Small companies that build survey and filming drones buy motors, propellers, controllers and batteries to suit each job. They don't want to design an airframe for every order. They need a bare hexacopter frame, supplied through a dealer in drone parts, to which they fit their own drives and electronics. It must arrive rigid and true, with a tidy way for motor wiring and battery power. Hard landings break arms, so a customer must be able to replace one in the field.

The frame flies outdoors in dry weather. Legs, if wanted, are the customer's. It is posted flat in a case.

The maker is a small plastics and sheet-material workshop. It can't lay up or cure composites, and one fitter assembles the frames with hand keys.

| Item | Target or limit |
|---|---|
| Volume | 100 frames a year |
| Opposite motor axes | 650 mm apart |
| Propellers | six, 10 inch (254 mm) |
| Peak thrust | 35 N a rotor |
| Battery and payload together | 5 kg |
| Mass of bare frame | at most 1.5 kg |
| Room in the case | 800 x 700 x 60 mm |
| Motor | 40 mm across, four M3 on a 19 mm circle, three 16 AWG leads |
| Flight controller | 30.5 mm square, M3 |
| Small accessories | 20 mm square, M2 |
| Nose camera | 19 mm wide |
| Straps | 25 mm wide |
| Supply | 22.2 V; 50 A peak a motor; two accessories at 3 A |
| Arm change | hand tools, rest of frame stays together |
| Works cost | at most €350, tooling spread over five years |

# The design

## What the rotors ask of the frame

Six motors on a 650 mm circle stand 325 mm from the centre and, at 60 degrees, also 325 mm from each other. Propellers of 254 mm leave 71 mm between tips. The tips come no nearer to the centre than 325 - 127 = 198 mm, which leaves a free middle for hub and battery.

The governing load is 35 N upwards at the end of each arm. Where the arm leaves a hub of 130 mm radius, the lever is 195 mm and the moment 6.8 N m. All six rotors together lift 210 N, so the strapped load can't press on its deck with more than that in steady flight.

## Fixed tubes, because the case allows them

Folding arms would pack smaller, but each would need a hinge and a latch that carry 6.8 N m without play. The case takes the frame flat and open, so the arms are fixed.

Flat arms cut from sheet are the cheap alternative. A tube of 25 mm outside and 23 mm inside has a section modulus of 435 mm³ on 75 mm² of material. A flat arm 40 mm wide needs 8 mm of thickness to match it, or 323 mm², and leaves the motor leads outside. The tube wins. Its stress where it leaves the hub is 6,800 / 435 = 16 MPa. The locating screw's holes, 8 mm further in, cut the modulus to 364 mm³ and raise this to about 20 MPa, with a higher peak at their edges that a test must settle. Stiffness is the price: at about 7 GPa the motor rises about 2 mm at full thrust.

The workshop can't make laminates, so the arms are sawn from stock tube and drilled in a jig. The lower plate and the deck are routed from 2 mm sheet of phenolic laminate.

## Two plates instead of one

Tubes clamped on a single 2 mm plate would bend it. At the outer bolts the moment is 35 x 199 = 7.0 N m, and the plate, 53 mm wide there less two 3.4 mm holes, has a modulus of only 31 mm³, so it would see over 220 MPa. With the tube between two plates 32 mm apart, the moment becomes a push in one plate and a pull in the other. At the inner bolts that is 35 x 237.5 / 34 = 244 N each, or about 3 MPa on the same width.

Four printed walls close the hub between the arms. Nose and tail stay open for the camera and wiring, and two aluminium posts hold the plates apart at the nose. A 20 mm notch in the lower plate takes the camera.

## The upper plate carries the current

Six controllers at 50 A and two accessories at 3 A make 306 A. A separate distribution board would need its own mounting and take room in the hub. The upper plate has to be there anyway, so it is made as a 2 mm FR4 board in heavy copper. Three pairs of 4.5 mm holes take 8 AWG battery leads, 102 A a pair at the peak.

Each accessory outlet has a 5 A fuse. The motor feeds have none, because a blown fuse would stop a rotor in flight. One outlet carries a four-pin socket; the other is left as holes for an angle connector.

## A root that lets one arm go

A block between the plates holds each tube over 46.5 mm. It is slit along one flank only. Its four M3 through bolts tie both plates together, and the two across the slit also pinch the tube. The bolt rows are 38.5 mm apart, so full thrust asks at most 35 x 237.5 / 38.5 = 216 N of the outer pair, 108 N a bolt. Tightening to 0.3 N m over the locking patch's drag gives about 500 N (0.3 / (0.2 x 0.003)).

The tube seat is bored to 25 H7, because any play there would have to be closed by drawing the plates together. An M3 screw from below passes through the tube's lower wall and sets its depth and angle.

To change an arm, the owner takes out that screw, slackens the two bolts across the slit and any wall screws on that flank, and pulls the tube. The deck has 5 mm key holes over the bolts that it covers.

## A cup for each motor

The motor mount is a slit sleeve that runs into a cup of 41 mm bore, 0.5 mm clear of the motor all round. The motor stands 5.5 mm below the tube's axis. Its leads leave through the back wall, pass the cross bolt with 10 mm free on either side, and run down the tube into the hub.

The cross bolts and locating screws sit in 3.1 mm holes. That allows 0.1 mm at a radius of 12.5 mm, or 0.46 degrees, at each end of the tube: 0.9 degrees either way in all. Two feet under the cup, 36 mm apart, let the fitter level each motor seat on a parallel on a flat table before the pinch screw is tightened.

## Where a mould pays and where it doesn't

Mounts and blocks come to 1,200 pieces a year, and 6,000 over the five years that share the tooling. Printing would cost machine time on every one, so two moulds should serve the cost aim better. Both pieces are PA6-GF30, cored out to thin walls and ribs, with 1 degree of draft in the cored pockets. Their tube seats are bored after moulding, since a tapered seat would grip the tube at one end only.

The side walls are light covers, 400 a year. They are printed in ASA, which stands sunlight, and need no third mould. The nose posts are turned from 6061-T6. Screws, nuts, washers, standoffs and the socket are bought.

## Putting it together

Posts and blocks go on the lower plate, each block on two spigots. The tubes go in to their shoulders, are eased back 0.5 mm until the holes line up, and get their locating screws. The upper plate follows with socket and standoffs already fitted, then the 24 clamp bolts, tightened crosswise. Walls, mounts and deck come last. The deck stands 5 mm above the board, which leaves room for straps and bolt heads.

## Check against the brief

- **Motor circle and propellers:** met, 650 mm and 71 mm between tips.
- **Thrust of 35 N:** the bolts, and the push and pull in the plates, are met by calculation. Preload and pull, 608 N, put 121 MPa on a bolt, against a yield of 640 MPa even in class 8.8; the plates see 3 MPa, against about 50 MPa for phenolic laminate. The upper plate's bending between blocks and standoffs, the tube at its screw holes, the grip of the clamps and the moulded mount are to be tested.
- **Load of 5 kg:** to be tested on the deck; shared evenly, 210 N is 21 N a standoff.
- **Mass:** estimated at 1.1 kg, to be weighed; the heavy copper may add about 0.1 kg.
- **Case:** met, 696 x 611 x 48.7 mm over screws and cups, in 800 x 700 x 60 mm.
- **Motor:** the screw pattern (four holes on 19 mm) and the way for the leads (about 3 mm thick, in 10 mm gaps) are met. The running clearance is to be tested: the 3.4 mm screw holes let the motor sit 0.2 mm off centre, which leaves 0.3 mm to the cup.
- **Controller, accessories, camera and straps:** met. Hole squares of 30.5 mm for M3 and 20 mm for M2 are in the plates. The camera has 0.5 mm a side in its notch; the strap slots are 26 and 30 mm long.
- **Supply:** 306 A is to be tested for heating. All three pairs of leads must be connected; the board isn't rated for one or two. With three separate XT90 plugs, a single pair plugged in alone could see all 306 A and catch fire. The buyer fits the leads and the plug, so the frame's instructions must call for one common plug rated for that peak, which connects all three pairs at once. They aren't written yet, and the design still names XT90 plugs, so this hazard stays open.
- **Arm change:** met with hand tools; the block stays in the hub. The motor's leads must be disconnected first, a battery or payload that covers the bolts has to come off, and the motor seat must be levelled again afterwards.
- **Cost:** not costed. Quotes and assembly time must be added up before release, with the moulds spread over 500 frames. Stock tube and sheet, two moulds for twelve pieces, printed walls and a board that doubles as a plate should keep the cost down.

The weak spots are still open. The brief asks for a rigid frame, but the arms are springy, so vibration needs a flight test, and a stiffer tube if it fails. The cups have no vents, so motor temperature does too, and vents if it runs high. Nothing is sealed, which dry weather allows. Without legs, the frame rests on the ends of its clamp bolts, where a hard landing can spoil the threads; it needs pads under the hub, since the brief leaves legs to the customer.

design.py (build123d, millimetres) builds the pieces and their assembly, and ends with product, the parts list, where each made piece names the folder of its shop programs. Its other words: bodies: what moves as one, the first standing still; joins: how the copies of a body hold; order: each copy with the way it comes from, and how far; carries: the load of its use; yearly: how many are made in a year; spec: the ratings, loads, sizes and flows of such a product; tools: tool points with their payload.

FILE: design.py
"""Six-arm tube airframe for 10 inch propellers, as it is sold: without motors or flight electronics.

The nose points to +x. Pieces of an arm are drawn with x outward along the tube and z up.
"""
import math

from build123d import *


# Layout
WHEELBASE = 650
MOTOR_R = WHEELBASE / 2
ARMS = (210, -30, 150, 30, 270, 90)  # bearings of arms 1 to 6 from the nose
WALLS = (60, 120, 240, 300)  # nose and tail stay open
PLATE_T = 2
HUB_GAP = 32
AXIS_Z = 22  # of the tubes; sold without legs, the frame lies on its hub's bolts
BOTTOM_Z = AXIS_Z - HUB_GAP / 2 - PLATE_T
TOP_Z = AXIS_Z + HUB_GAP / 2
TOP_FACE = TOP_Z + PLATE_T

# Fasteners
M3 = 3
M3_CLEAR = 3.4
M3_CLOSE = 3.2
M3_SNUG = 3.1  # where a screw sets the twist of an arm
M3_PITCH = 0.5
M2_CLEAR = 2.2
BUTTON_D, BUTTON_H, BUTTON_KEY = 5.7, 1.65, 2  # ISO 7380 M3
NUT_AF, NUT_H, THIN_NUT_H, LOCK_NUT_H = 5.5, 2.4, 1.5, 4  # ISO 4032, ISO 4035 and ISO 10511 M3
NUT_POCKET_AF = 5.8
LENGTHS = {"Clamp bolt": 40, "Cross bolt": 35, "Pinch screw": 20, "Post screw": 8, "Locating screw": 8, "Deck screw": 5}  # button screws
WASHER_D, WASHER_T = 7, 0.5  # ISO 7089 M3
SPRING_D, SPRING_T, SPRING_W, SPRING_SPLIT = 6.2, 0.8, 1.3, 0.25  # DIN 127 B M3, pressed flat
TAPPING_D, TAPPING_L, TAPPING_HEAD_D, TAPPING_HEAD_H = 2.9, 9.5, 5.5, 2.4  # wall screws
STANDOFF_L, STANDOFF_STUD, STANDOFF_DEPTH = 5, 6, 3.5  # stud and thread

# Hub outline
LOBE_R = 130  # face through which an arm leaves
LOBE_HALF = 23.5
SIDE_R = 119.5  # flat between two arms
SIDE_HALF = 32.5
END_X = 140  # nose and tail
END_HALF = 26.5
END_ROOT_HALF = 38.5
OUTER_CORNER, INNER_CORNER = 3, 12
BROW_X, BROW_HALF = 135, 8.5  # recess in the top plate's nose
CAMERA_X, CAMERA_W = 119, 20  # notch in the bottom plate for a 19 mm camera
CUT_CORNER = 2

# Hole patterns of the hub
STACK_PITCH = 30.5  # flight controller, 30.5 x 30.5 M3
SMALL_PITCH = 20  # accessories, 20 x 20 M2
NOSE_PATTERN_X, TAIL_PATTERN_X = 120.5, -113
POST_X, POST_Y = 136, 15
AERIAL_X, AERIAL_Y, AERIAL_D = 135.5, 24, 2.5
TIE_X, TIE_Y = 125, 15  # cable tie holes beside the camera notch
VENT_X, VENT_PITCH, VENT_L, VENT_W = 107, 7, 16, 3.5
STRAP_X, STRAP_Y, STRAP_L, STRAP_W = 45, 30, 26, 4  # payload straps under the hub

# Top plate's terminals and ringed holes
RING_R, RING_T, RING_HOLE, RING_D = 106, 16, 4.5, 10
BATTERY_X, BATTERY_STEP, BATTERY_PITCH, BATTERY_HOLE = -89, 19, 7.2, 4.5  # three pairs at the XT60 pitch, for 8 AWG leads
XT30_R, XT30_T, XT30_PITCH, XT30_HOLE = 105.5, 23, 5, 1.9  # place for an XT30PW-M angle connector
XT30_LUG_AHEAD, XT30_LUG_PITCH, XT30_LUG_HOLE = 10, 11, 1
SOCKET_R, SOCKET_T = 106, -17.5  # side-entry socket; the middle of its pins
SOCKET_POLES, SOCKET_PITCH, SOCKET_HOLE, SOCKET_PIN, SOCKET_TAIL, SOCKET_WALL = 4, 2.5, 1, 0.64, 3.4, 0.8
SOCKET_W, SOCKET_H, SOCKET_L, SOCKET_BACK, SOCKET_CORNER, SOCKET_EDGE = 13, 4.8, 8, 1.5, 1.5, 1.2
SOCKET_STEP_W, SOCKET_STEP_H = 11, 3  # covers the bends of the pins
SOCKET_EAR_X, SOCKET_EAR_PITCH, SOCKET_EAR_D, SOCKET_EAR_H = 5, 21.5, 5.5, 4.2  # a solder peg under each ear takes the plug's force
SOCKET_BEARING, XT30_BEARING = 60, -60

# Deck
DECK_W, DECK_L = 120, 201
DECK_LOBE, DECK_TAB_HALF, DECK_EAR_X = 3, 15, 46
DECK_Z = TOP_FACE + STANDOFF_L
DECK_SCREW_X, DECK_SCREW_Y, DECK_END_SCREW_Y = 53.5, 34, 98
WINDOW_W, WINDOW_L, WINDOW_X, WINDOW_STEP = 27, 24, 33.5, 68
SLOT_L, SLOT_W, SLOT_X = 30, 4.5, 31.5
KEY_HOLE = 5  # a key reaches the screws below
DECK_TAB_HOLE_Y = 97.5

# Arm tube
TUBE_D = 25
TUBE_WALL = 1
TUBE_END_PLAY = 0.5  # to each shoulder, so that the cross holes line up whatever length the saw leaves
TUBE_BORE = 25.1  # of the mount, bored after moulding; a slip fit
BLOCK_BORE = TUBE_D  # bored H7, since play here draws the plates together; the slit springs open for a thick tube
BORE_STOCK, BORE_DRAFT = 0.25, 0.6  # a side, at the mouth of the moulded bore, and its taper in degrees
LEAD_IN, HOLE_LEAD_IN = 0.4, 0.3
DRAFT = 1  # of the moulded pieces, away from the height of the tube axis
SLOPE = math.tan(math.radians(DRAFT))

# Root block
BLOCK_W = 40
BLOCK_SLIT = 1.2  # on the left flank only; the bolts close it by up to 0.7
BOLT_PITCH = 31
OUTER_BOLT_R, INNER_BOLT_R = 126, 87.5
LOCATING_R, SIGHT_HOLE = 122, 2.6  # a key through the sight hole finds the tube's hole for the locating screw below
BLOCK_MOUTH = 1  # lead-in for the tube
SHOULDER_T, SHOULDER_BORE = 2, 22  # stops the tube, and keeps the motor leads off its edge
SPIGOT_D, SPIGOT_H, SPIGOT_TIP = 4.2, 1.2, 0.9  # pilots in both plates
THIN_POCKET_AF, THIN_POCKET_DEPTH = 5.45, 1.9  # grips the locating screw's nut
BLOCK_WALL, BLOCK_SPINE, BLOCK_WEB = 2.2, 10, 3  # what the pockets under both plates leave
BOLT_BOSS, PILOT_BOSS, POCKET_CORNER = 7, 5, 1

# Side wall
WALL_T = 2.4
WALL_PLAY = 0.6  # to each plate, so that the bolts load the blocks only, also where the plates follow a closing slit
WALL_FLANGE, WALL_FLANGE_L = 3, 16
WALL_LEAD_IN = 0.7  # on the inner edges, which go between the plates first
WALL_SCREW_R, WALL_SCREW_Z = LOBE_R - WALL_FLANGE_L / 2, 6.5
WALL_BORE = 6.2
WALL_HOLE = 3.6  # ISO 273 coarse: the pilot holes on either side of a slit draw together
WALL_PILOT, WALL_PILOT_DEPTH = 2.3, 7.2
BAND_H, BAND_DEPTH, BAND_FLANK = 8.4, 0.5, 50

# Nose post
POST_D, POST_FOOT_D, POST_FOOT_H, POST_FLARE = 5, 6.4, 1.6, 1.6
POST_THREAD, POST_DRILL_DEPTH, POST_TAP_DRILL = 7.5, 10, 2.5
POST_EDGE = 0.3

# Motor mount, about the point where motor axis and tube axis cross
CUP_D, CUP_BORE = 44.6, 41  # for a motor 40 across
CUP_TIP, TIP_ANGLE, TIP_CORNER = 23, 45, 5
CUP_FLOOR, CUP_BOTTOM = -5.5, -16
CUP_FLOOR_EDGE, CUP_BOTTOM_D = 1, 41
NECK_ANGLE = 30  # at which the flanks leave the cup
SHOULDER, BAND, KEEL = (14, 18, 13.5), (15.7, 20, 15.7), (14.5, 20, 3)  # half width at the neck, blend radius, half width at the mouth
RIM_TIP, RIM_BEND_X, RIM_BEND_Z, RIM_BEND_R, RIM_RISE = 4.4, -12.5, 5.5, 20, 43
RIM_RADII = (20, 30)  # the rim's chamfer flattens into a shoulder at the neck; its heights at these radii, by angle from the tip:
RIM_CHAMFER = {0: (5.6, -3), 30: (5.7, -3), 60: (5.8, -3), 90: (6.2, -2.5), 120: (7.4, 2), 150: (10, 6), 180: (11, 7)}
MOTOR_PCD = 19  # 3214 motor, 4 x M3 on a 19 mm circle
MOTOR_GRIP, MOTOR_BOSS_D = 6, 9.4  # the motor's M3 x 10 screws take ISO 7093 washers, 9 across
SHAFT_POCKET_D, SHAFT_POCKET_DEPTH = 10, 4
HOLLOW_D, FLOOR_T, MOUNT_WALL = 38, 3, 2.4  # the cup and the keel are cored out from below
FOOT_Y, FOOT_R, FOOT_W, FOOT_H, FOOT_EDGE = 18, 10, 3, 2.5, 1.4
SLEEVE_D, SLEEVE_MOUTH, SLEEVE_CORNER, SPINE_CORNER = 30.6, -71, 13, 6
TUBE_STOP = -24
LEAD_WAY_D, LEAD_WAY_END = 22.5, -21.5  # the motor leads pass from the cup into the tube
BAND_TOP, BAND_BOTTOM = 1.5, -5.5  # along each flank
KEEL_SOLE = ((-58, 3, -15), (-10, 15.5, -16.5))  # x, half width, height; its edges rise at 45 degrees
KEEL_POCKET, KEEL_POCKET_Z = ((-40, 5), (-10, 13.5)), -9.5  # x and half width at each end, and its roof
FLANK_POCKETS = (((-19.5, 12.7, 2.6, 2.5, 1.2), (-18, 20, 2.6, 7, 1.8)),  # ellipses at floor and mouth: centre, half length, half height
                 ((-20, 11.8, -7, 2.7, 1.3), (-20, 20, -7, 9, 2.2)))
POCKET_SKIN = 1.6  # left of the cup's wall
CROSS_X, CROSS_SEAT, CROSS_SPOT_D = -63, 15, 9
CROSS_BOSS_D, CROSS_BOSS_Z, CROSS_NUT_Z = 10, -16.2, -14.5
LUG_X, LUG_Y, LUG_OUT, LUG_END, LUG_CORNER = -65, 15, 19, -57.5, 5
LUG_SEAT, LUG_NUT_Z, LUG_SPOT_D = 9, -5.5, 7.6
SLIT_W, SLIT_END = 1.2, -43  # the lugs close by about 0.7 to grip

TUBE_HOLE_X = TUBE_STOP - TUBE_END_PLAY - CROSS_X  # from either end, so that the tube fits both ways round
TUBE_START_R = LOCATING_R - TUBE_HOLE_X
SHOULDER_R = TUBE_START_R - TUBE_END_PLAY
BLOCK_BACK = SHOULDER_R - SHOULDER_T
TUBE_L = MOTOR_R + TUBE_STOP - TUBE_END_PLAY - TUBE_START_R
UP = (Align.CENTER, Align.CENTER, Align.MIN)
DOWN = (Align.CENTER, Align.CENTER, Align.MAX)
FLIP = Rot(180, 0, 0)


def polar(bearing, r, t=0):
    """The point r outward along a bearing and t to the left of it."""
    a = math.radians(bearing)
    return (r * math.cos(a) - t * math.sin(a), r * math.sin(a) + t * math.cos(a))


def square(x, pitch):
    return [(x + i * pitch / 2, j * pitch / 2) for i in (-1, 1) for j in (-1, 1)]


def quartered(quarter):
    """A whole outline, anticlockwise, from the corners (x, y, radius) of its first quadrant."""
    half = quarter + [(-x, y, r) for x, y, r in reversed(quarter)]
    return half + [(x, -y, r) for x, y, r in reversed(half)]


BOLTS = [polar(a, r, s * BOLT_PITCH / 2) for r in (OUTER_BOLT_R, INNER_BOLT_R) for a in ARMS for s in (-1, 1)]
LOCATORS = [polar(a, LOCATING_R) for a in ARMS]
POSTS = [(POST_X, s * POST_Y) for s in (-1, 1)]
TAIL_POSTS = [(-x, y) for x, y in POSTS]
AERIALS = [(i * AERIAL_X, j * AERIAL_Y) for i in (-1, 1) for j in (-1, 1)]
DECK_SCREWS = [(i * DECK_SCREW_X, j * DECK_SCREW_Y) for i in (-1, 0, 1) for j in (-1, 1)]
DECK_SCREWS += [(i * DECK_SCREW_X, j * DECK_END_SCREW_Y) for i in (-1, 1) for j in (-1, 1)]
RINGS = [polar(a, RING_R, RING_T) for a in ARMS]
BATTERY_PINS = [(BATTERY_X, k * BATTERY_STEP + s * BATTERY_PITCH / 2) for k in (-1, 0, 1) for s in (-1, 1)]
SOCKET_PINS = [polar(SOCKET_BEARING, SOCKET_R, SOCKET_T + (k - (SOCKET_POLES - 1) / 2) * SOCKET_PITCH) for k in range(SOCKET_POLES)]
SOCKET_PEGS = [polar(SOCKET_BEARING, SOCKET_R + SOCKET_EAR_X, SOCKET_T + s * SOCKET_EAR_PITCH / 2) for s in (-1, 1)]
XT30_PINS = [polar(XT30_BEARING, XT30_R, XT30_T + s * XT30_PITCH / 2) for s in (-1, 1)]
XT30_LUGS = [polar(XT30_BEARING, XT30_R + XT30_LUG_AHEAD, XT30_T + s * XT30_LUG_PITCH / 2) for s in (-1, 1)]

HUB_CORNERS = quartered([
    (END_X, END_HALF, OUTER_CORNER),
    ((LOBE_R - END_ROOT_HALF / 2) / math.cos(math.radians(30)), END_ROOT_HALF, INNER_CORNER),
    (*polar(30, LOBE_R, LOBE_HALF), OUTER_CORNER),
    (*polar(60, SIDE_R, -SIDE_HALF), INNER_CORNER),
    (*polar(60, SIDE_R, SIDE_HALF), INNER_CORNER),
    (*polar(90, LOBE_R, -LOBE_HALF), OUTER_CORNER),
])
BROW_MOUTH = BROW_HALF + END_X - BROW_X
TOP_CORNERS = HUB_CORNERS + [(END_X, -BROW_MOUTH, CUT_CORNER), (BROW_X, -BROW_HALF, CUT_CORNER),
                             (BROW_X, BROW_HALF, CUT_CORNER), (END_X, BROW_MOUTH, CUT_CORNER)]
BOTTOM_CORNERS = HUB_CORNERS + [(END_X, -CAMERA_W / 2, CUT_CORNER), (CAMERA_X, -CAMERA_W / 2, CUT_CORNER),
                                (CAMERA_X, CAMERA_W / 2, CUT_CORNER), (END_X, CAMERA_W / 2, CUT_CORNER)]
DECK_CORNERS = quartered([
    (DECK_W / 2, DECK_L / 2 + DECK_LOBE, 5),
    (DECK_EAR_X + DECK_LOBE, DECK_L / 2 + DECK_LOBE, CUT_CORNER),
    (DECK_EAR_X, DECK_L / 2, CUT_CORNER),
    (DECK_TAB_HALF + DECK_LOBE, DECK_L / 2, CUT_CORNER),
    (DECK_TAB_HALF, DECK_L / 2 + DECK_LOBE, CUT_CORNER),
])

# Holes of each plate, by diameter
TOP_HOLES = {
    M3_CLEAR: BOLTS,
    M3_CLOSE: POSTS + TAIL_POSTS + DECK_SCREWS + square(0, STACK_PITCH) + square(TAIL_PATTERN_X, STACK_PITCH),
    SIGHT_HOLE: LOCATORS,
    AERIAL_D: AERIALS,
    M2_CLEAR: square(NOSE_PATTERN_X, SMALL_PITCH) + square(TAIL_PATTERN_X, SMALL_PITCH),
}
TOP_PLATED = [(RING_HOLE, RINGS), (BATTERY_HOLE, BATTERY_PINS), (SOCKET_HOLE, SOCKET_PINS + SOCKET_PEGS),
              (XT30_HOLE, XT30_PINS), (XT30_LUG_HOLE, XT30_LUGS)]
BOTTOM_HOLES = {
    RING_HOLE: [polar(a, RING_R, s * RING_T) for a in ARMS for s in (-1, 1)],  # for the blocks' spigots
    M3_CLEAR: BOLTS + LOCATORS,
    M3_CLOSE: POSTS + TAIL_POSTS + square(0, STACK_PITCH),
    AERIAL_D: AERIALS + [(TIE_X, s * TIE_Y) for s in (-1, 1)],
}
DECK_HOLES = {
    M3_CLOSE: DECK_SCREWS + [(0, s * DECK_TAB_HOLE_Y) for s in (-1, 1)],
    KEY_HOLE: square(0, STACK_PITCH) + [(i * BOLT_PITCH / 2, j * INNER_BOLT_R) for i in (-1, 1) for j in (-1, 1)],
}
VENTS = [(VENT_X, s * VENT_PITCH / 2) for s in (-1, 1)]
STRAPS = [(i * STRAP_X, j * STRAP_Y) for i in (-1, 1) for j in (-1, 1)]
WINDOWS = [(i * WINDOW_X, k * WINDOW_STEP) for i in (-1, 1) for k in (-1, 0, 1)]
SLOTS = [(i * SLOT_X, j * DECK_SCREW_Y) for i in (-1, 1) for j in (-1, 1)]


def rounded_outline(corners):
    """A polygon whose corners (x, y, radius) are rounded."""
    with BuildSketch(mode=Mode.PRIVATE) as outline:
        Polygon(*[c[:2] for c in corners], align=None)
        for x, y, radius in corners:
            if radius:
                fillet(outline.vertices().sort_by_distance((x, y, 0))[0], radius)
    return outline.sketch


def drafted(outline, start, end, angle=DRAFT):
    """An outline extruded from one height to another; it narrows on the way, or widens if the angle is negative."""
    prism = Solid.extrude(Pos(0, 0, start) * outline.face(), (0, 0, end - start))
    walls = prism.faces().filter_by(lambda face: abs(face.normal_at().Z) < 0.5)
    return prism.draft(walls, Plane((0, 0, start), z_dir=(0, 0, end - start)), angle)


def bore_radii(bore, length, lead_in, moulded):
    """A tube socket's radii at mouth and shoulder, and its lead-in: as bored, or as it leaves the mould."""
    stock = BORE_STOCK if moulded else 0
    taper = length * math.tan(math.radians(BORE_DRAFT)) if moulded else 0
    return bore / 2 - stock, bore / 2 - stock - taper, lead_in + stock


def make_top_plate():
    """Power distribution board, which is also the hub's upper flange."""
    outline = rounded_outline(TOP_CORNERS)
    with BuildPart() as plate:
        with BuildSketch():
            add(outline)
            for d, places in [*TOP_HOLES.items(), *TOP_PLATED]:
                with Locations(*places):
                    Circle(d / 2, mode=Mode.SUBTRACT)
        extrude(amount=PLATE_T)
    return plate.part


def make_bottom_plate():
    outline = rounded_outline(BOTTOM_CORNERS)
    with BuildPart() as plate:
        with BuildSketch():
            add(outline)
            for d, places in BOTTOM_HOLES.items():
                with Locations(*places):
                    Circle(d / 2, mode=Mode.SUBTRACT)
            with Locations(*VENTS):
                SlotOverall(VENT_L, VENT_W, mode=Mode.SUBTRACT)
            with Locations(*STRAPS):
                SlotOverall(STRAP_L, STRAP_W, mode=Mode.SUBTRACT)
        extrude(amount=PLATE_T)
    return plate.part


def make_deck():
    """Battery deck; the straps pass through its slots."""
    outline = rounded_outline(DECK_CORNERS)
    with BuildPart() as deck:
        with BuildSketch():
            add(outline)
            for d, places in DECK_HOLES.items():
                with Locations(*places):
                    Circle(d / 2, mode=Mode.SUBTRACT)
            with Locations(*WINDOWS):
                RectangleRounded(WINDOW_W, WINDOW_L, CUT_CORNER, mode=Mode.SUBTRACT)
            with Locations(*SLOTS):
                SlotOverall(SLOT_L, SLOT_W, mode=Mode.SUBTRACT)
        extrude(amount=PLATE_T)
    return deck.part


def make_arm_tube():
    """From its inner end along x; the motor leads run inside it."""
    with BuildPart() as tube:
        with BuildSketch(Plane.YZ):
            Circle(TUBE_D / 2)
            Circle(TUBE_D / 2 - TUBE_WALL, mode=Mode.SUBTRACT)
        extrude(amount=TUBE_L)
        with Locations((TUBE_HOLE_X, 0, 0), (TUBE_L - TUBE_HOLE_X, 0, 0)):
            Hole(M3_SNUG / 2)
    return tube.part


def block_pockets():
    """Eight pockets, which the plates cover, leave walls round tube, bolts and screws, a spine and a cross rib."""
    flank, boss_y, spine = BLOCK_W / 2 - BLOCK_WALL, (BOLT_PITCH - BOLT_BOSS) / 2, BLOCK_SPINE / 2
    outlines = [rounded_outline([(x, y, POCKET_CORNER) for x, y in ((rib, spine), (rib, flank), (boss, flank), (boss, boss_y), (end, boss_y), (end, spine))[::way]])
                for end, boss, rib, way in ((BLOCK_BACK + BLOCK_WALL, INNER_BOLT_R + BOLT_BOSS / 2, RING_R - SPIGOT_D / 2, 1),
                                            (LOBE_R - BLOCK_WALL, WALL_SCREW_R - PILOT_BOSS / 2, RING_R + SPIGOT_D / 2, -1))]
    with BuildPart(mode=Mode.PRIVATE) as pockets:
        add([drafted(outline, HUB_GAP / 2, BLOCK_WEB / 2) for outline in outlines])
        with BuildSketch(Plane.YZ):
            Circle(BLOCK_BORE / 2 + BLOCK_WALL)
        extrude(amount=LOBE_R, mode=Mode.SUBTRACT)
        mirror(about=Plane.XZ)
        mirror(about=Plane.XY)
    return pockets.part


def block_way(moulded):
    """The tube's socket with its shoulder."""
    mouth, bottom, lead_in = bore_radii(BLOCK_BORE, LOBE_R - SHOULDER_R, BLOCK_MOUTH, moulded)
    with BuildPart(mode=Mode.PRIVATE) as way:
        with BuildSketch():
            Polygon((BLOCK_BACK, 0), (LOBE_R, 0), (LOBE_R, mouth + lead_in), (LOBE_R - lead_in, mouth), (SHOULDER_R, bottom),
                    (SHOULDER_R, SHOULDER_BORE / 2), (BLOCK_BACK, SHOULDER_BORE / 2), align=None)
        revolve(axis=Axis.X)
    return way.part


def make_root_block(moulded=False):
    """A slit clamp between the plates, about the hub's axis at the height of the tube.

    The two bolts on its solid flank tie the plates together; the two across its slit also pinch the tube.
    """
    half = HUB_GAP / 2
    top, bottom = Plane.XY.offset(half), Plane((0, 0, -half), x_dir=(1, 0, 0), z_dir=(0, 0, -1))
    pockets, way = block_pockets(), block_way(moulded)
    bolt_mouth = M3_CLEAR / 2 + half * math.tan(math.radians(BORE_DRAFT))
    with BuildPart() as block:
        with BuildSketch(Plane.XZ):
            Polygon((BLOCK_BACK, 0), (BLOCK_BACK + half * SLOPE, -half), (LOBE_R, -half), (LOBE_R, half), (BLOCK_BACK + half * SLOPE, half), align=None)
        extrude(amount=BLOCK_W / 2, both=True)
        chamfer(block.edges().filter_by(Axis.Z), LEAD_IN)
        add(pockets, mode=Mode.SUBTRACT)
        # spigots: one in the top plate's ringed hole, two in the bottom plate
        with Locations(top * Pos(RING_R, RING_T), bottom * Pos(RING_R, RING_T), bottom * Pos(RING_R, -RING_T)):
            Cylinder(SPIGOT_D / 2, SPIGOT_H, align=UP)
        levels = block.edges().group_by(Axis.Z)
        chamfer(levels[0] + levels[-1], SPIGOT_TIP)
        # tube socket and slit
        add(way, mode=Mode.SUBTRACT)
        Box(LOBE_R, BLOCK_W, BLOCK_SLIT, align=(Align.MIN, Align.MIN, Align.CENTER), mode=Mode.SUBTRACT)
        # four bolts, in holes that narrow from both faces
        with Locations(*[face * Pos(r, s * BOLT_PITCH / 2) for face in (top, bottom) for r in (INNER_BOLT_R, OUTER_BOLT_R) for s in (-1, 1)]):
            Cone(M3_CLEAR / 2, bolt_mouth, half, align=DOWN, mode=Mode.SUBTRACT)
        # sight hole above, locating screw and its nut below
        with Locations(top * Pos(LOCATING_R, 0)):
            Hole(SIGHT_HOLE / 2, half)
        with Locations(bottom * Pos(LOCATING_R, 0)):
            Hole(M3_SNUG / 2, half)
        with BuildSketch(bottom):
            with Locations((LOCATING_R, 0)):
                RegularPolygon(THIN_POCKET_AF / 2, 6, major_radius=False)
        extrude(amount=-THIN_POCKET_DEPTH, mode=Mode.SUBTRACT)
        # pilot holes for a side wall on either flank
        with Locations(*[Plane((WALL_SCREW_R, s * BLOCK_W / 2, z), z_dir=(0, s, 0)) for s in (-1, 1) for z in (-WALL_SCREW_Z, WALL_SCREW_Z)]):
            CounterSinkHole(WALL_PILOT / 2, TAPPING_D / 2, WALL_PILOT_DEPTH, 90)
    return block.part


def make_side_wall():
    """Closes the hub between the arms at -30 and 30 degrees; about the hub's axis, at the height of the tubes."""
    back = LOBE_R - WALL_FLANGE_L
    half = [(SIDE_R, SIDE_HALF, INNER_CORNER), (*polar(30, LOBE_R, -LOBE_HALF), OUTER_CORNER),
            (*polar(30, LOBE_R, -BLOCK_W / 2), LEAD_IN), (*polar(30, back, -BLOCK_W / 2), 0),
            (*polar(30, back, -BLOCK_W / 2 - WALL_FLANGE), 0), (SIDE_R - WALL_T, SIDE_HALF - WALL_FLANGE, 3)]
    outline = rounded_outline([(x, -y, r) for x, y, r in reversed(half)] + half)
    with BuildPart() as wall:
        with BuildSketch():
            add(outline)
        extrude(amount=HUB_GAP / 2 - WALL_PLAY, both=True)
        inner = wall.edges().filter_by(lambda edge: edge.bounding_box().max.X < SIDE_R - WALL_T / 2)
        chamfer(inner.group_by(Axis.Z)[0] + inner.group_by(Axis.Z)[-1] + inner.filter_by(Axis.Z).group_by(Axis.X)[0], WALL_LEAD_IN)
        with BuildSketch(Plane.YZ.offset(SIDE_R)):  # two shallow bands from screw to screw
            with GridLocations(0, 2 * WALL_SCREW_Z, 1, 2):
                Rectangle(2 * (SIDE_HALF - WALL_FLANGE), BAND_H)
        extrude(amount=-BAND_DEPTH, taper=BAND_FLANK, mode=Mode.SUBTRACT)
        for side in (-1, 1):
            for z in (-WALL_SCREW_Z, WALL_SCREW_Z):
                seat = (*polar(side * 30, WALL_SCREW_R, -side * (BLOCK_W / 2 + WALL_FLANGE)), z)
                with Locations(Plane(seat, z_dir=(*polar(side * 30, 0, -side), 0))):
                    Cylinder(WALL_BORE / 2, BLOCK_W / 2, align=UP, mode=Mode.SUBTRACT)
                    Cylinder(WALL_HOLE / 2, WALL_FLANGE, align=DOWN, mode=Mode.SUBTRACT)
    return wall.part


def make_nose_post():
    with BuildPart() as post:
        with BuildSketch(Plane.XZ):
            Polygon((0, 0), (POST_FOOT_D / 2 - POST_EDGE, 0), (POST_FOOT_D / 2, POST_EDGE), (POST_FOOT_D / 2, POST_FOOT_H),
                    (POST_D / 2, POST_FOOT_H + POST_FLARE), (POST_D / 2, HUB_GAP - POST_EDGE),
                    (POST_D / 2 - POST_EDGE, HUB_GAP), (0, HUB_GAP), align=None)
        revolve(axis=Axis.Z)
        with Locations(Plane.XY.offset(HUB_GAP), Plane.YX):
            CounterSinkHole(M3 / 2, M3 / 2 + POST_EDGE / 2, POST_THREAD, 90)
            Hole(POST_TAP_DRILL / 2, POST_DRILL_DEPTH)
    return post.part


def mount_way(moulded):
    """The tube's socket with its shoulder, and the way for the motor leads."""
    mouth, bottom, lead_in = bore_radii(TUBE_BORE, TUBE_STOP - SLEEVE_MOUTH, LEAD_IN, moulded)
    with BuildPart(mode=Mode.PRIVATE) as way:
        with BuildSketch():
            Polygon((SLEEVE_MOUTH, 0), (LEAD_WAY_END + LEAD_WAY_D / 2, 0), (LEAD_WAY_END, LEAD_WAY_D / 2), (TUBE_STOP, LEAD_WAY_D / 2),
                    (TUBE_STOP, bottom), (SLEEVE_MOUTH + lead_in, mouth), (SLEEVE_MOUTH, mouth + lead_in), align=None)
        revolve(axis=Axis.X)
    return way.part


def mount_flank_pockets(side):
    """Two pockets in the neck, above and below the band; they end on the cup's wall."""
    with BuildPart(mode=Mode.PRIVATE) as pockets:
        for ellipses in FLANK_POCKETS:
            for x, y, z, half_l, half_h in ellipses:
                with BuildSketch(Plane.XZ.offset(-side * y)):
                    with Locations((x, z)):
                        Ellipse(half_l, half_h)
            loft()
        Cylinder(CUP_BORE / 2 + POCKET_SKIN, CUP_D, mode=Mode.SUBTRACT)
    return pockets.part


def mount_slit():
    with BuildPart(mode=Mode.PRIVATE) as slit:
        with BuildSketch(Plane.XZ):
            with Locations((SLEEVE_MOUTH, 0)):
                SlotOverall(2 * (SLIT_END - SLEEVE_MOUTH), SLIT_W)
        extrude(amount=-CUP_D)
    return slit.part


def mount_hollows():
    """What is cored out under the cup's floor and the keel."""
    hub_z, floor_z = CUP_FLOOR - MOTOR_GRIP, CUP_FLOOR - FLOOR_T
    with BuildSketch() as cup:
        Circle(HOLLOW_D / 2)
        Rectangle(CUP_D, 2 * FOOT_Y - FOOT_W, mode=Mode.INTERSECT)
    with BuildSketch() as bosses:  # round the shaft's pocket and each motor screw, with a rib to the wall
        Circle(SHAFT_POCKET_D / 2 + MOUNT_WALL)
        with PolarLocations(MOTOR_PCD / 2, 4, start_angle=45):
            Circle(MOTOR_BOSS_D / 2)
            Rectangle(MOTOR_PCD, MOUNT_WALL, align=(Align.MIN, Align.CENTER))
    keel = rounded_outline([(x, side * half, CUT_CORNER) for side in (-1, 1) for x, half in KEEL_POCKET[::-side]])
    with BuildPart(mode=Mode.PRIVATE) as hollows:
        add([drafted(cup.sketch, CUP_BOTTOM, floor_z), drafted(keel, CUP_BOTTOM, KEEL_POCKET_Z)])
        add(drafted(bosses.sketch, hub_z, floor_z, -DRAFT), mode=Mode.SUBTRACT)
        with BuildSketch(Plane.XZ):  # a rib along the keel, which rises to the bosses
            Polygon((SLEEVE_MOUTH, 0), (SLEEVE_MOUTH, CUP_BOTTOM), (-HOLLOW_D / 2, CUP_BOTTOM), (-SHAFT_POCKET_D / 2, hub_z), (0, hub_z), (0, 0), align=None)
        extrude(amount=MOUNT_WALL / 2, both=True, mode=Mode.SUBTRACT)
        # the wall round the tube and the lead way stays
        with BuildSketch():
            shell = TUBE_BORE / 2 + MOUNT_WALL
            Polygon((SLEEVE_MOUTH, 0), (LEAD_WAY_END + shell, 0), (LEAD_WAY_END, shell), (SLEEVE_MOUTH, shell), align=None)
        revolve(axis=Axis.X, mode=Mode.SUBTRACT)
    return hollows.part


def mount_plan(neck_half, blend, mouth_half):
    """The cup from above, with its flat tip, and the neck that runs on to the sleeve's end."""
    r, tip, neck = CUP_D / 2, math.radians(TIP_ANGLE), math.radians(NECK_ANGLE)
    half_arc = (90 + NECK_ANGLE - TIP_ANGLE) / 2
    half = [(CUP_TIP, (r - CUP_TIP * math.cos(tip)) / math.sin(tip), TIP_CORNER),
            (*polar(TIP_ANGLE + half_arc, r / math.cos(math.radians(half_arc))), r),
            ((neck_half * math.cos(neck) - r) / math.sin(neck), neck_half, blend), (SLEEVE_MOUTH - 1, mouth_half, 0)]
    return rounded_outline(half + [(x, -y, radius) for x, y, radius in reversed(half)])


def mount_skin():
    """What cup, neck and keel are trimmed to: the rim's chamfer with its shoulders above, and the chamfers of cup and keel below."""
    inner, outer = ([Vector(*polar(a, radius), RIM_CHAMFER[min(a, 360 - a)][k]) for a in range(0, 360, 30)] for k, radius in enumerate(RIM_RADII))
    rings = ([Vector(p.X / 2, p.Y / 2, SLEEVE_D / 2) for p in inner], inner, outer, [Vector(p.X, p.Y, CUP_FLOOR) for p in outer])
    crown = Solid.make_loft([Wire(Spline(ring, periodic=True)) for ring in rings], ruled=True)
    with BuildPart(mode=Mode.PRIVATE) as skin:
        add(crown)
        with Locations((0, 0, CUP_BOTTOM - 1)):
            Cone(CUP_BOTTOM_D / 2 - 1, CUP_BOTTOM_D / 2 + CUP_FLOOR - CUP_BOTTOM, CUP_FLOOR - CUP_BOTTOM + 1, align=UP)
        for x, sole, z in KEEL_SOLE:
            with BuildSketch(Plane.YZ.offset(x)):
                Polygon((-sole, z), (sole, z), (sole - z, 0), (z - sole, 0), align=None)
        loft()
    return skin.part


def make_motor_mount(moulded=False):
    """A slit sleeve and a cup that shields the motor."""
    r, sleeve_r, behind = CUP_D / 2, SLEEVE_D / 2, SLEEVE_MOUTH - 1
    shoulder, band, keel = (mount_plan(*neck) for neck in (SHOULDER, BAND, KEEL))
    flat = sleeve_r * math.tan(math.radians(22.5))
    section = rounded_outline(quartered([(sleeve_r, flat, SLEEVE_CORNER), (flat, sleeve_r, SPINE_CORNER)]))
    lug = rounded_outline([(SLEEVE_MOUTH, 0, 0), (LUG_END, 0, 0), (LUG_END, LUG_Y, 0), (LUG_END + LUG_Y - LUG_OUT, LUG_OUT, LUG_CORNER), (SLEEVE_MOUTH, LUG_OUT, CUT_CORNER)])
    skin, hollows, way, slit = mount_skin(), mount_hollows(), mount_way(moulded), mount_slit()
    pockets = [mount_flank_pockets(side) for side in (-1, 1)]
    with BuildPart() as mount:
        # cup with its shoulders and keel, and the band along each flank
        add([drafted(shoulder, 0, sleeve_r), drafted(keel, 0, CUP_BOTTOM)])
        add(skin, mode=Mode.INTERSECT)
        add([drafted(band, 0, z) for z in (BAND_TOP, BAND_BOTTOM)])
        # sleeve, round with a flat spine above and below
        extrude(Plane.YZ.offset(behind) * section, -behind)
        # lug of the pinch screw, and the boss of the cross bolt's nut
        add([drafted(lug, 0, z) for z in (LUG_SEAT, -LUG_SEAT)])
        with Locations((CROSS_X, 0, CROSS_BOSS_Z)):
            Cone(CROSS_BOSS_D / 2, CROSS_BOSS_D / 2 + 1, -CROSS_BOSS_Z / 2, align=UP)
        # rim, low at the tip and rising to the sleeve; the sleeve's end
        with BuildSketch(Plane.XZ) as rim:
            Polygon((CUP_TIP + 1, RIM_TIP), (CUP_TIP + 1, r), (RIM_BEND_X - (r - RIM_BEND_Z) / math.tan(math.radians(RIM_RISE)), r),
                    (RIM_BEND_X, RIM_BEND_Z), align=None)
            fillet(rim.vertices().sort_by_distance((RIM_BEND_X, RIM_BEND_Z, 0))[0], RIM_BEND_R)
            Polygon((SLEEVE_MOUTH, 0), (SLEEVE_MOUTH + r * SLOPE, r), (behind - 1, r), (behind - 1, -r), (SLEEVE_MOUTH + r * SLOPE, -r), align=None)
        extrude(amount=CUP_D, both=True, mode=Mode.SUBTRACT)
        # motor seat, with a pocket for the shaft's end
        with BuildSketch(Plane.XZ):
            pocket_r, pocket_z = SHAFT_POCKET_D / 2, CUP_FLOOR - SHAFT_POCKET_DEPTH
            Polygon((0, pocket_z), (pocket_r - SHAFT_POCKET_DEPTH * SLOPE, pocket_z), (pocket_r, CUP_FLOOR - HOLE_LEAD_IN), (pocket_r + HOLE_LEAD_IN, CUP_FLOOR),
                    (CUP_BORE / 2 - CUP_FLOOR_EDGE, CUP_FLOOR), (CUP_BORE / 2, CUP_FLOOR + CUP_FLOOR_EDGE),
                    (CUP_BORE / 2 + (r - CUP_FLOOR) * SLOPE, r), (0, r), align=None)
        revolve(axis=Axis.Z, mode=Mode.SUBTRACT)
        with Locations((0, 0, CUP_FLOOR)), PolarLocations(MOTOR_PCD / 2, 4, start_angle=45):
            Cone(M3_CLEAR / 2 + MOTOR_GRIP * SLOPE, M3_CLEAR / 2, MOTOR_GRIP, align=DOWN, mode=Mode.SUBTRACT)
        add([hollows, *pockets, way, slit], mode=Mode.SUBTRACT)
        # two rounded feet
        with BuildPart():
            with Locations(*[(0, side * FOOT_Y, CUP_BOTTOM - FOOT_H + FOOT_R) for side in (-1, 1)]):
                Cylinder(FOOT_R, FOOT_W, rotation=(90, 0, 0))
            fillet(edges().filter_by(GeomType.CIRCLE), FOOT_EDGE)
            split(bisect_by=Plane.XY.offset(CUP_BOTTOM), keep=Keep.BOTTOM)
        # two screws, each with a seat for its washer and a pocket for its nut
        for x, y, hole, seat, spot, nut in ((CROSS_X, 0, M3_SNUG, CROSS_SEAT, CROSS_SPOT_D, CROSS_NUT_Z),
                                            (LUG_X, LUG_Y, M3_CLEAR, LUG_SEAT, LUG_SPOT_D, LUG_NUT_Z)):
            with Locations((x, y, seat)):
                Hole(hole / 2)
                Cone(spot / 2, spot / 2 + sleeve_r * SLOPE, sleeve_r, align=UP, mode=Mode.SUBTRACT)
            with BuildSketch(mode=Mode.PRIVATE) as hexagon:
                with Locations((x, y)):
                    RegularPolygon(NUT_POCKET_AF / 2, 6, major_radius=False)
            add(drafted(hexagon.sketch, nut, -r, -DRAFT), mode=Mode.SUBTRACT)
    return mount.part


def make_socket():
    """Accessory socket with a round ear at each end, about the middle of its pins on the board's face; the keyed plug comes from +x."""
    mouth, front = SOCKET_BACK + SOCKET_L, (Align.MIN, Align.CENTER, Align.CENTER)
    tiers = ((Pos(SOCKET_BACK + SOCKET_L / 2) * RectangleRounded(SOCKET_L, SOCKET_W, SOCKET_CORNER), SOCKET_H),
             (Pos(SOCKET_EAR_X) * SlotCenterToCenter(SOCKET_EAR_PITCH, SOCKET_EAR_D, rotation=90), SOCKET_EAR_H),
             (Pos(SOCKET_BACK) * RectangleRounded(4 * SOCKET_BACK, SOCKET_STEP_W, SOCKET_CORNER), SOCKET_STEP_H))
    with BuildPart() as socket:
        for outline, height in tiers:
            with BuildPart():
                extrude(outline, height)
                fillet(edges().group_by(Axis.Z)[-1], SOCKET_EDGE)
        with BuildSketch(Plane.YZ.offset(mouth)) as room:
            with Locations((0, SOCKET_H / 2)):
                Rectangle(SOCKET_W - 2 * SOCKET_CORNER, SOCKET_H - 2 * SOCKET_WALL)
            fillet(room.vertices().group_by(Axis.Y)[-1], SOCKET_EDGE)
        extrude(amount=2 * SOCKET_WALL - SOCKET_L, mode=Mode.SUBTRACT)
        with Locations((SOCKET_BACK, 0, SOCKET_H / 2)), GridLocations(0, SOCKET_PITCH, 1, SOCKET_POLES):
            Box(SOCKET_L - 2 * SOCKET_WALL, SOCKET_PIN, SOCKET_PIN, align=front)
        with GridLocations(0, SOCKET_PITCH, 1, SOCKET_POLES):
            Box(SOCKET_PIN, SOCKET_PIN, SOCKET_TAIL, align=DOWN)
        with Locations((SOCKET_EAR_X, 0)), GridLocations(0, SOCKET_EAR_PITCH, 1, 2):
            Box(SOCKET_PIN, SOCKET_PIN, SOCKET_TAIL, align=DOWN)
    return socket.part


def make_button_screw(length):
    """ISO 7380 M3."""
    with BuildPart() as screw:
        with BuildSketch(Plane.XZ):
            with BuildLine():
                Polyline((1.2, BUTTON_H), (0, BUTTON_H), (0, -length), (M3 / 2 - 0.35, -length), (M3 / 2, 0.35 - length),
                         (M3 / 2, 0), (BUTTON_D / 2, 0), (BUTTON_D / 2, 0.25))
                RadiusArc((BUTTON_D / 2, 0.25), (1.2, BUTTON_H), -3.2)
            make_face()
        revolve(axis=Axis.Z)
        with BuildSketch(Plane.XY.offset(BUTTON_H)):
            RegularPolygon(BUTTON_KEY / 2, 6, major_radius=False)
        extrude(amount=-1.1, mode=Mode.SUBTRACT)
    return screw.part


def make_wall_screw():
    """Pan head, cross recess; it forms its own thread."""
    with BuildPart() as screw:
        Cylinder(TAPPING_HEAD_D / 2, TAPPING_HEAD_H, align=UP)
        fillet(screw.edges().group_by(Axis.Z)[-1], 1)
        with Locations((0, 0, TAPPING_HEAD_H)), PolarLocations(0, 2, angular_range=180):
            Box(3, 0.7, 1.5, align=DOWN, mode=Mode.SUBTRACT)
        Cylinder(TAPPING_D / 2, TAPPING_L, align=DOWN)
        chamfer(screw.edges().group_by(Axis.Z)[0], 1.1)
    return screw.part


def make_nut(height):
    with BuildPart() as nut:
        with BuildSketch():
            RegularPolygon(NUT_AF / 2, 6, major_radius=False)
            Circle(M3 / 2, mode=Mode.SUBTRACT)
        extrude(amount=height)
    return nut.part


def make_lock_nut():
    with BuildPart() as nut:
        with BuildSketch():
            RegularPolygon(NUT_AF / 2, 6, major_radius=False)
        extrude(amount=NUT_H)
        Cylinder(NUT_AF / 2 - 0.15, LOCK_NUT_H, align=UP)
        fillet(nut.edges().group_by(Axis.Z)[-1], 0.4)
        Hole(M3 / 2)
    return nut.part


def make_washer():
    with BuildPart() as washer:
        Cylinder(WASHER_D / 2, WASHER_T, align=UP)
        Hole(M3_CLOSE / 2)
    return washer.part


def make_spring_washer():
    with BuildPart() as washer:
        Cylinder(SPRING_D / 2, SPRING_T, align=UP)
        Hole(SPRING_D / 2 - SPRING_W)
        with Locations(Location((SPRING_D / 2, 0, SPRING_T / 2), (30, 0, 0))):
            Box(SPRING_D / 2, SPRING_SPLIT, 4 * SPRING_T, mode=Mode.SUBTRACT)
    return washer.part


def make_standoff():
    """Male-female hexagon standoff M3."""
    undercut = 1.5 * M3_PITCH
    with BuildPart() as standoff:
        with BuildSketch():
            RegularPolygon(NUT_AF / 2, 6, major_radius=False, rotation=30)
        extrude(amount=STANDOFF_L)
        with Locations((0, 0, STANDOFF_L)):
            Hole(M3 / 2, STANDOFF_DEPTH)
        Cylinder(M3 / 2 - 0.65 * M3_PITCH, undercut, align=DOWN)
        with Locations((0, 0, -undercut)):
            Cylinder(M3 / 2, STANDOFF_STUD - undercut, align=DOWN)
        chamfer(standoff.edges().group_by(Axis.Z)[0], 0.3)
    return standoff.part


def on_arm(bearing, r, t=0, z=0):
    """A place r outward along an arm, t to its left and z above its axis."""
    return Rot(0, 0, bearing) * Pos(r, t, AXIS_Z + z)

SIDES = (FLIP, Rot(0, 0, 0))  # below, above
WALL_SCREWS = [(a + s * 30, -s, z) for a in WALLS for s in (-1, 1) for z in (-WALL_SCREW_Z, WALL_SCREW_Z)]  # arm, its flank, height

if __name__ == "__main__":
    tube, mount, block, wall, post = make_arm_tube(), make_motor_mount(), make_root_block(), make_side_wall(), make_nose_post()
    bolt, cross_bolt, pinch_screw, post_screw, locating_screw, deck_screw = (make_button_screw(length) for length in LENGTHS.values())
    wall_screw, standoff = make_wall_screw(), make_standoff()
    nut, thin_nut, lock_nut = make_nut(NUT_H), make_nut(THIN_NUT_H), make_lock_nut()
    washer, spring_washer = make_washer(), make_spring_washer()
    assembly = Compound(children=[
        Pos(0, 0, BOTTOM_Z) * make_bottom_plate(),  # Bottom plate-1
        Pos(0, 0, TOP_Z) * make_top_plate(),  # Top plate-1
        Pos(0, 0, DECK_Z) * make_deck(),  # Deck-1
        Rot(0, 0, SOCKET_BEARING) * Pos(SOCKET_R, SOCKET_T, TOP_FACE) * make_socket(),  # Accessory socket-1
        *[on_arm(a, TUBE_START_R) * tube for a in ARMS],  # Arm tube
        *[on_arm(a, MOTOR_R) * mount for a in ARMS],  # Motor mount
        *[on_arm(a, 0) * block for a in ARMS],  # Root block
        *[on_arm(a, LOCATING_R, 0, -HUB_GAP / 2) * thin_nut for a in ARMS],  # Locating nut
        *[Pos(x, y, BOTTOM_Z) * FLIP * locating_screw for x, y in LOCATORS],  # Locating screw
        *[on_arm(a, 0) * wall for a in WALLS],  # Side wall
        *[on_arm(a, WALL_SCREW_R, s * (BLOCK_W / 2 + WALL_FLANGE), z) * Rot(-90 * s, 0, 0) * wall_screw for a, s, z in WALL_SCREWS],  # Wall screw
        *[Pos(x, y, BOTTOM_Z + PLATE_T) * post for x, y in POSTS],  # Nose post
        *[Pos(x, y, AXIS_Z) * side * Pos(0, 0, HUB_GAP / 2 + PLATE_T) * post_screw for side in SIDES for x, y in POSTS],  # Post screw
        *[Pos(x, y, TOP_FACE) * bolt for x, y in BOLTS],  # Clamp bolt
        *[Pos(x, y, BOTTOM_Z) * FLIP * nut for x, y in BOLTS],  # Clamp nut
        *[Pos(x, y, TOP_FACE) * standoff for x, y in DECK_SCREWS],  # Deck standoff
        *[Pos(x, y, TOP_Z) * FLIP * spring_washer for x, y in DECK_SCREWS],  # Spring washer
        *[Pos(x, y, TOP_Z - SPRING_T) * FLIP * nut for x, y in DECK_SCREWS],  # Standoff nut
        *[Pos(x, y, DECK_Z + PLATE_T) * deck_screw for x, y in DECK_SCREWS],  # Deck screw
        *[on_arm(a, MOTOR_R + CROSS_X, 0, CROSS_SEAT) * washer for a in ARMS],  # Cross washer
        *[on_arm(a, MOTOR_R + CROSS_X, 0, CROSS_SEAT + WASHER_T) * cross_bolt for a in ARMS],  # Cross bolt
        *[on_arm(a, MOTOR_R + CROSS_X, 0, CROSS_NUT_Z) * FLIP * lock_nut for a in ARMS],  # Cross nut
        *[on_arm(a, MOTOR_R + LUG_X, LUG_Y, LUG_SEAT) * washer for a in ARMS],  # Pinch washer
        *[on_arm(a, MOTOR_R + LUG_X, LUG_Y, LUG_SEAT + WASHER_T) * pinch_screw for a in ARMS],  # Pinch screw
        *[on_arm(a, MOTOR_R + LUG_X, LUG_Y, LUG_NUT_Z) * FLIP * lock_nut for a in ARMS],  # Pinch nut
    ])


def copies(name, first, last):
    return [f"{name}-{k}" for k in range(first, last + 1)]


THRUST, PAYLOAD_KG = 35, 5  # newtons at each rotor, and the load on the hub; estimates
VOLTS, MOTOR_AMPS, OUTLET_AMPS = 22.2, 50, 3  # six cells; that thrust takes 1.1 kW on a 10 inch propeller
ABOVE, BELOW = [0, 0, 1], [0, 0, -1]
CARBON = {"material": "phenolic laminate", "finish": "#2b2b2e plastic"}
PRINTED = {"material": "ASA", "finish": "#2e2e31 plastic"}
MOULDED = {"material": "PA6-GF30", "finish": "#2e2e31 plastic"}
BLACK_STEEL = {"finish": "blackened steel"}


def fitted_block(k):
    """A block gets its nut before it goes on the plate."""
    steps = [{"put": [f"Root block-{k}"]}, {"put": [f"Locating nut-{k}"], "from": BELOW, "travel": 8}]
    return [{"group": f"block {k}", "steps": steps}, {"put": [f"@block {k}"], "from": ABOVE, "travel": 20}]


product = {
    "name": "Hexacopter frame, 650 mm",
    "yearly": 100,
    "pieces": {
        "Bottom plate": {"folder": "bottom_plate", **CARBON},
        "Top plate": {"folder": "top_plate", "material": "FR4", "finish": "#2b2b2e plastic"},
        "Deck": {"folder": "deck", **CARBON},
        "Arm tube": {"folder": "arm_tube", **CARBON},
        "Motor mount": {"folder": "motor_mount", **MOULDED},
        "Root block": {"folder": "root_block", **MOULDED},
        "Side wall": {"folder": "side_wall", **PRINTED},
        "Nose post": {"folder": "nose_post", "material": "aluminium 6061-T6", "finish": "#3a3a3e anodised"},
        "Accessory socket": {"bought": "low side-entry board socket with two solder pegs, 4 pins at 2.5 mm, 3 A a pin", "material": "PA6", "finish": "black plastic", "grams": 0.9},
        "Deck standoff": {"bought": "male-female hexagon standoff M3 x 5 + 6, 5.5 across flats, brass", "material": "brass", "grams": 1.23,
                          **BLACK_STEEL,
                          "threads": [{"male": True, "d": M3, "pitch": M3_PITCH, "from": [0, 0, -1.5 * M3_PITCH], "to": [0, 0, -STANDOFF_STUD]},
                                      {"male": False, "d": M3, "pitch": M3_PITCH, "from": [0, 0, STANDOFF_L], "to": [0, 0, STANDOFF_L - STANDOFF_DEPTH]}]},
        "Spring washer": {"bought": "spring lock washer M3, DIN 127 B, 3.1 x 6.2 x 0.8", "material": "zinc steel", "finish": "zinc steel", "grams": 0.114},
        # Clamp bolts and the locating, post and deck screws are bought with a nylon locking patch on the thread
        "Wall screw": {"bought": f"TAPPING {TAPPING_D}x{TAPPING_L}", **BLACK_STEEL},
        **{name: {"bought": f"ISO7380 M3x{length}", **BLACK_STEEL} for name, length in LENGTHS.items()},
        **{name: {"bought": "ISO4032 M3", **BLACK_STEEL} for name in ("Clamp nut", "Standoff nut")},
        "Locating nut": {"bought": "ISO4035 M3", **BLACK_STEEL},
        **{name: {"bought": "ISO10511 M3", **BLACK_STEEL} for name in ("Cross nut", "Pinch nut")},
        **{name: {"bought": "ISO7089 M3", "finish": "stainless steel"} for name in ("Cross washer", "Pinch washer")},
    },
    "bodies": {"frame": ["Bottom plate-1"]},
    "joins": [
        ["Accessory socket-1", "Top plate-1", "solder"],
        *[[f"Locating nut-{k}", f"Root block-{k}", "press"] for k in range(1, 7)],
        *[[f"Root block-{k}", f"Arm tube-{k}", "clamp"] for k in range(1, 7)],  # by the two bolts across its slit
        *[[f"Motor mount-{k}", f"Arm tube-{k}", "clamp"] for k in range(1, 7)],  # by the pinch screw; the cross bolt is only a pin
    ],
    # The frame is sold without motors or leads, so it has no driven axis and no cable; each cup is the seat of one motor.
    # Its board carries the buyer's drives at 22.2 V: the battery inlet (J9), with three pairs of 8 AWG leads to XT90 plugs
    # (a pair takes 31 A in a hover, 102 A at the peak), feeds six speed controllers (J1 to J6, 50 A each at the peak,
    # unfused, since a blown fuse would stop a rotor in flight) and two outlets with 5 A fuses (J7, J8).
    # The buyer sleeves three phase leads from each controller into the open end of its tube, past the locating screw and the cross bolt,
    # and through the cup's back wall.
    # Battery and payload are strapped to the deck or under the hub; here the deck takes them all
    "tools": [{"on": "Deck-1", "at": [0, 0, DECK_Z + PLATE_T], "payload_kg": PAYLOAD_KG}],
    "carries": [{"on": ["Deck-1"], "newtons": 10 * PAYLOAD_KG}],
    "spec": {
        "size": [607, 696, 50],
        "grams": 1100,
        "mates": [["Top plate-1", f"holes {STACK_PITCH}"], ["Motor mount-1", f"PCD {MOTOR_PCD}"]],
        "loads": [{"on": f"Motor mount-{k}", "newtons": THRUST, "way": ABOVE, "at": [*polar(a, MOTOR_R), AXIS_Z + CUP_FLOOR]} for k, a in enumerate(ARMS[:2], 1)],
    },
    # To change an arm, take out its locating screw, slacken the two bolts across the slit (the deck has a key hole over each that it
    # covers) and the wall screws on that flank, and pull the tube out; the block stays in the hub
    "order": [
        {"put": ["Bottom plate-1"]},
        {"put": copies("Nose post", 1, 2), "from": ABOVE, "travel": 10},
        {"put": copies("Post screw", 1, 2), "from": BELOW, "travel": 12},
        *[step for k in range(1, 7) for step in fitted_block(k)],
        # A tube, and later its mount, goes in to the shoulder and is eased back until the cross holes line up
        *[{"put": [f"Arm tube-{k}"], "from": [*polar(a, 1), 0], "travel": 55} for k, a in enumerate(ARMS, 1)],
        {"put": copies("Locating screw", 1, 6), "from": BELOW, "travel": 12},
        {"group": "board", "steps": [
            {"put": ["Top plate-1"]},
            {"put": ["Accessory socket-1"], "from": ABOVE, "travel": 8},
            {"put": copies("Deck standoff", 1, 10), "from": ABOVE, "travel": 10},
            {"put": copies("Spring washer", 1, 10), "from": BELOW, "travel": 8},
            {"put": copies("Standoff nut", 1, 10), "from": BELOW, "travel": 8}]},
        {"put": ["@board"], "from": ABOVE, "travel": 20},
        {"put": copies("Post screw", 3, 4), "from": ABOVE, "travel": 12},
        {"put": copies("Clamp bolt", 1, 24), "from": ABOVE, "travel": 45},
        {"put": copies("Clamp nut", 1, 24), "from": BELOW, "travel": 8},  # crosswise, to 0.3 N m over the patch's drag: 500 N, 17 MPa on a boss
        *[{"put": [f"Side wall-{k}"], "from": [*polar(a, 1), 0], "travel": 40} for k, a in enumerate(WALLS, 1)],
        *[{"put": copies("Wall screw", k + 1, k + 2), "from": [*polar(a, 0, s), 0], "travel": 22} for k, (a, s, _) in enumerate(WALL_SCREWS) if k % 2 == 0],
        *[{"put": [f"Motor mount-{k}"], "from": [*polar(a, 1), 0], "travel": 55} for k, a in enumerate(ARMS, 1)],
        {"put": copies("Cross washer", 1, 6) + copies("Pinch washer", 1, 6), "from": ABOVE, "travel": 12},
        {"put": copies("Cross bolt", 1, 6) + copies("Pinch screw", 1, 6), "from": ABOVE, "travel": 40},
        {"put": copies("Cross nut", 1, 6), "from": BELOW, "travel": 14},  # just snug
        # Levelling: on a flat table, each mount is pressed with both feet on a parallel while its pinch screw gets 0.3 N m over the nut's drag
        {"put": copies("Pinch nut", 1, 6), "from": BELOW, "travel": 14},
        {"put": ["Deck-1"], "from": ABOVE, "travel": 15},
        {"put": copies("Deck screw", 1, 10), "from": ABOVE, "travel": 10},
    ],
}
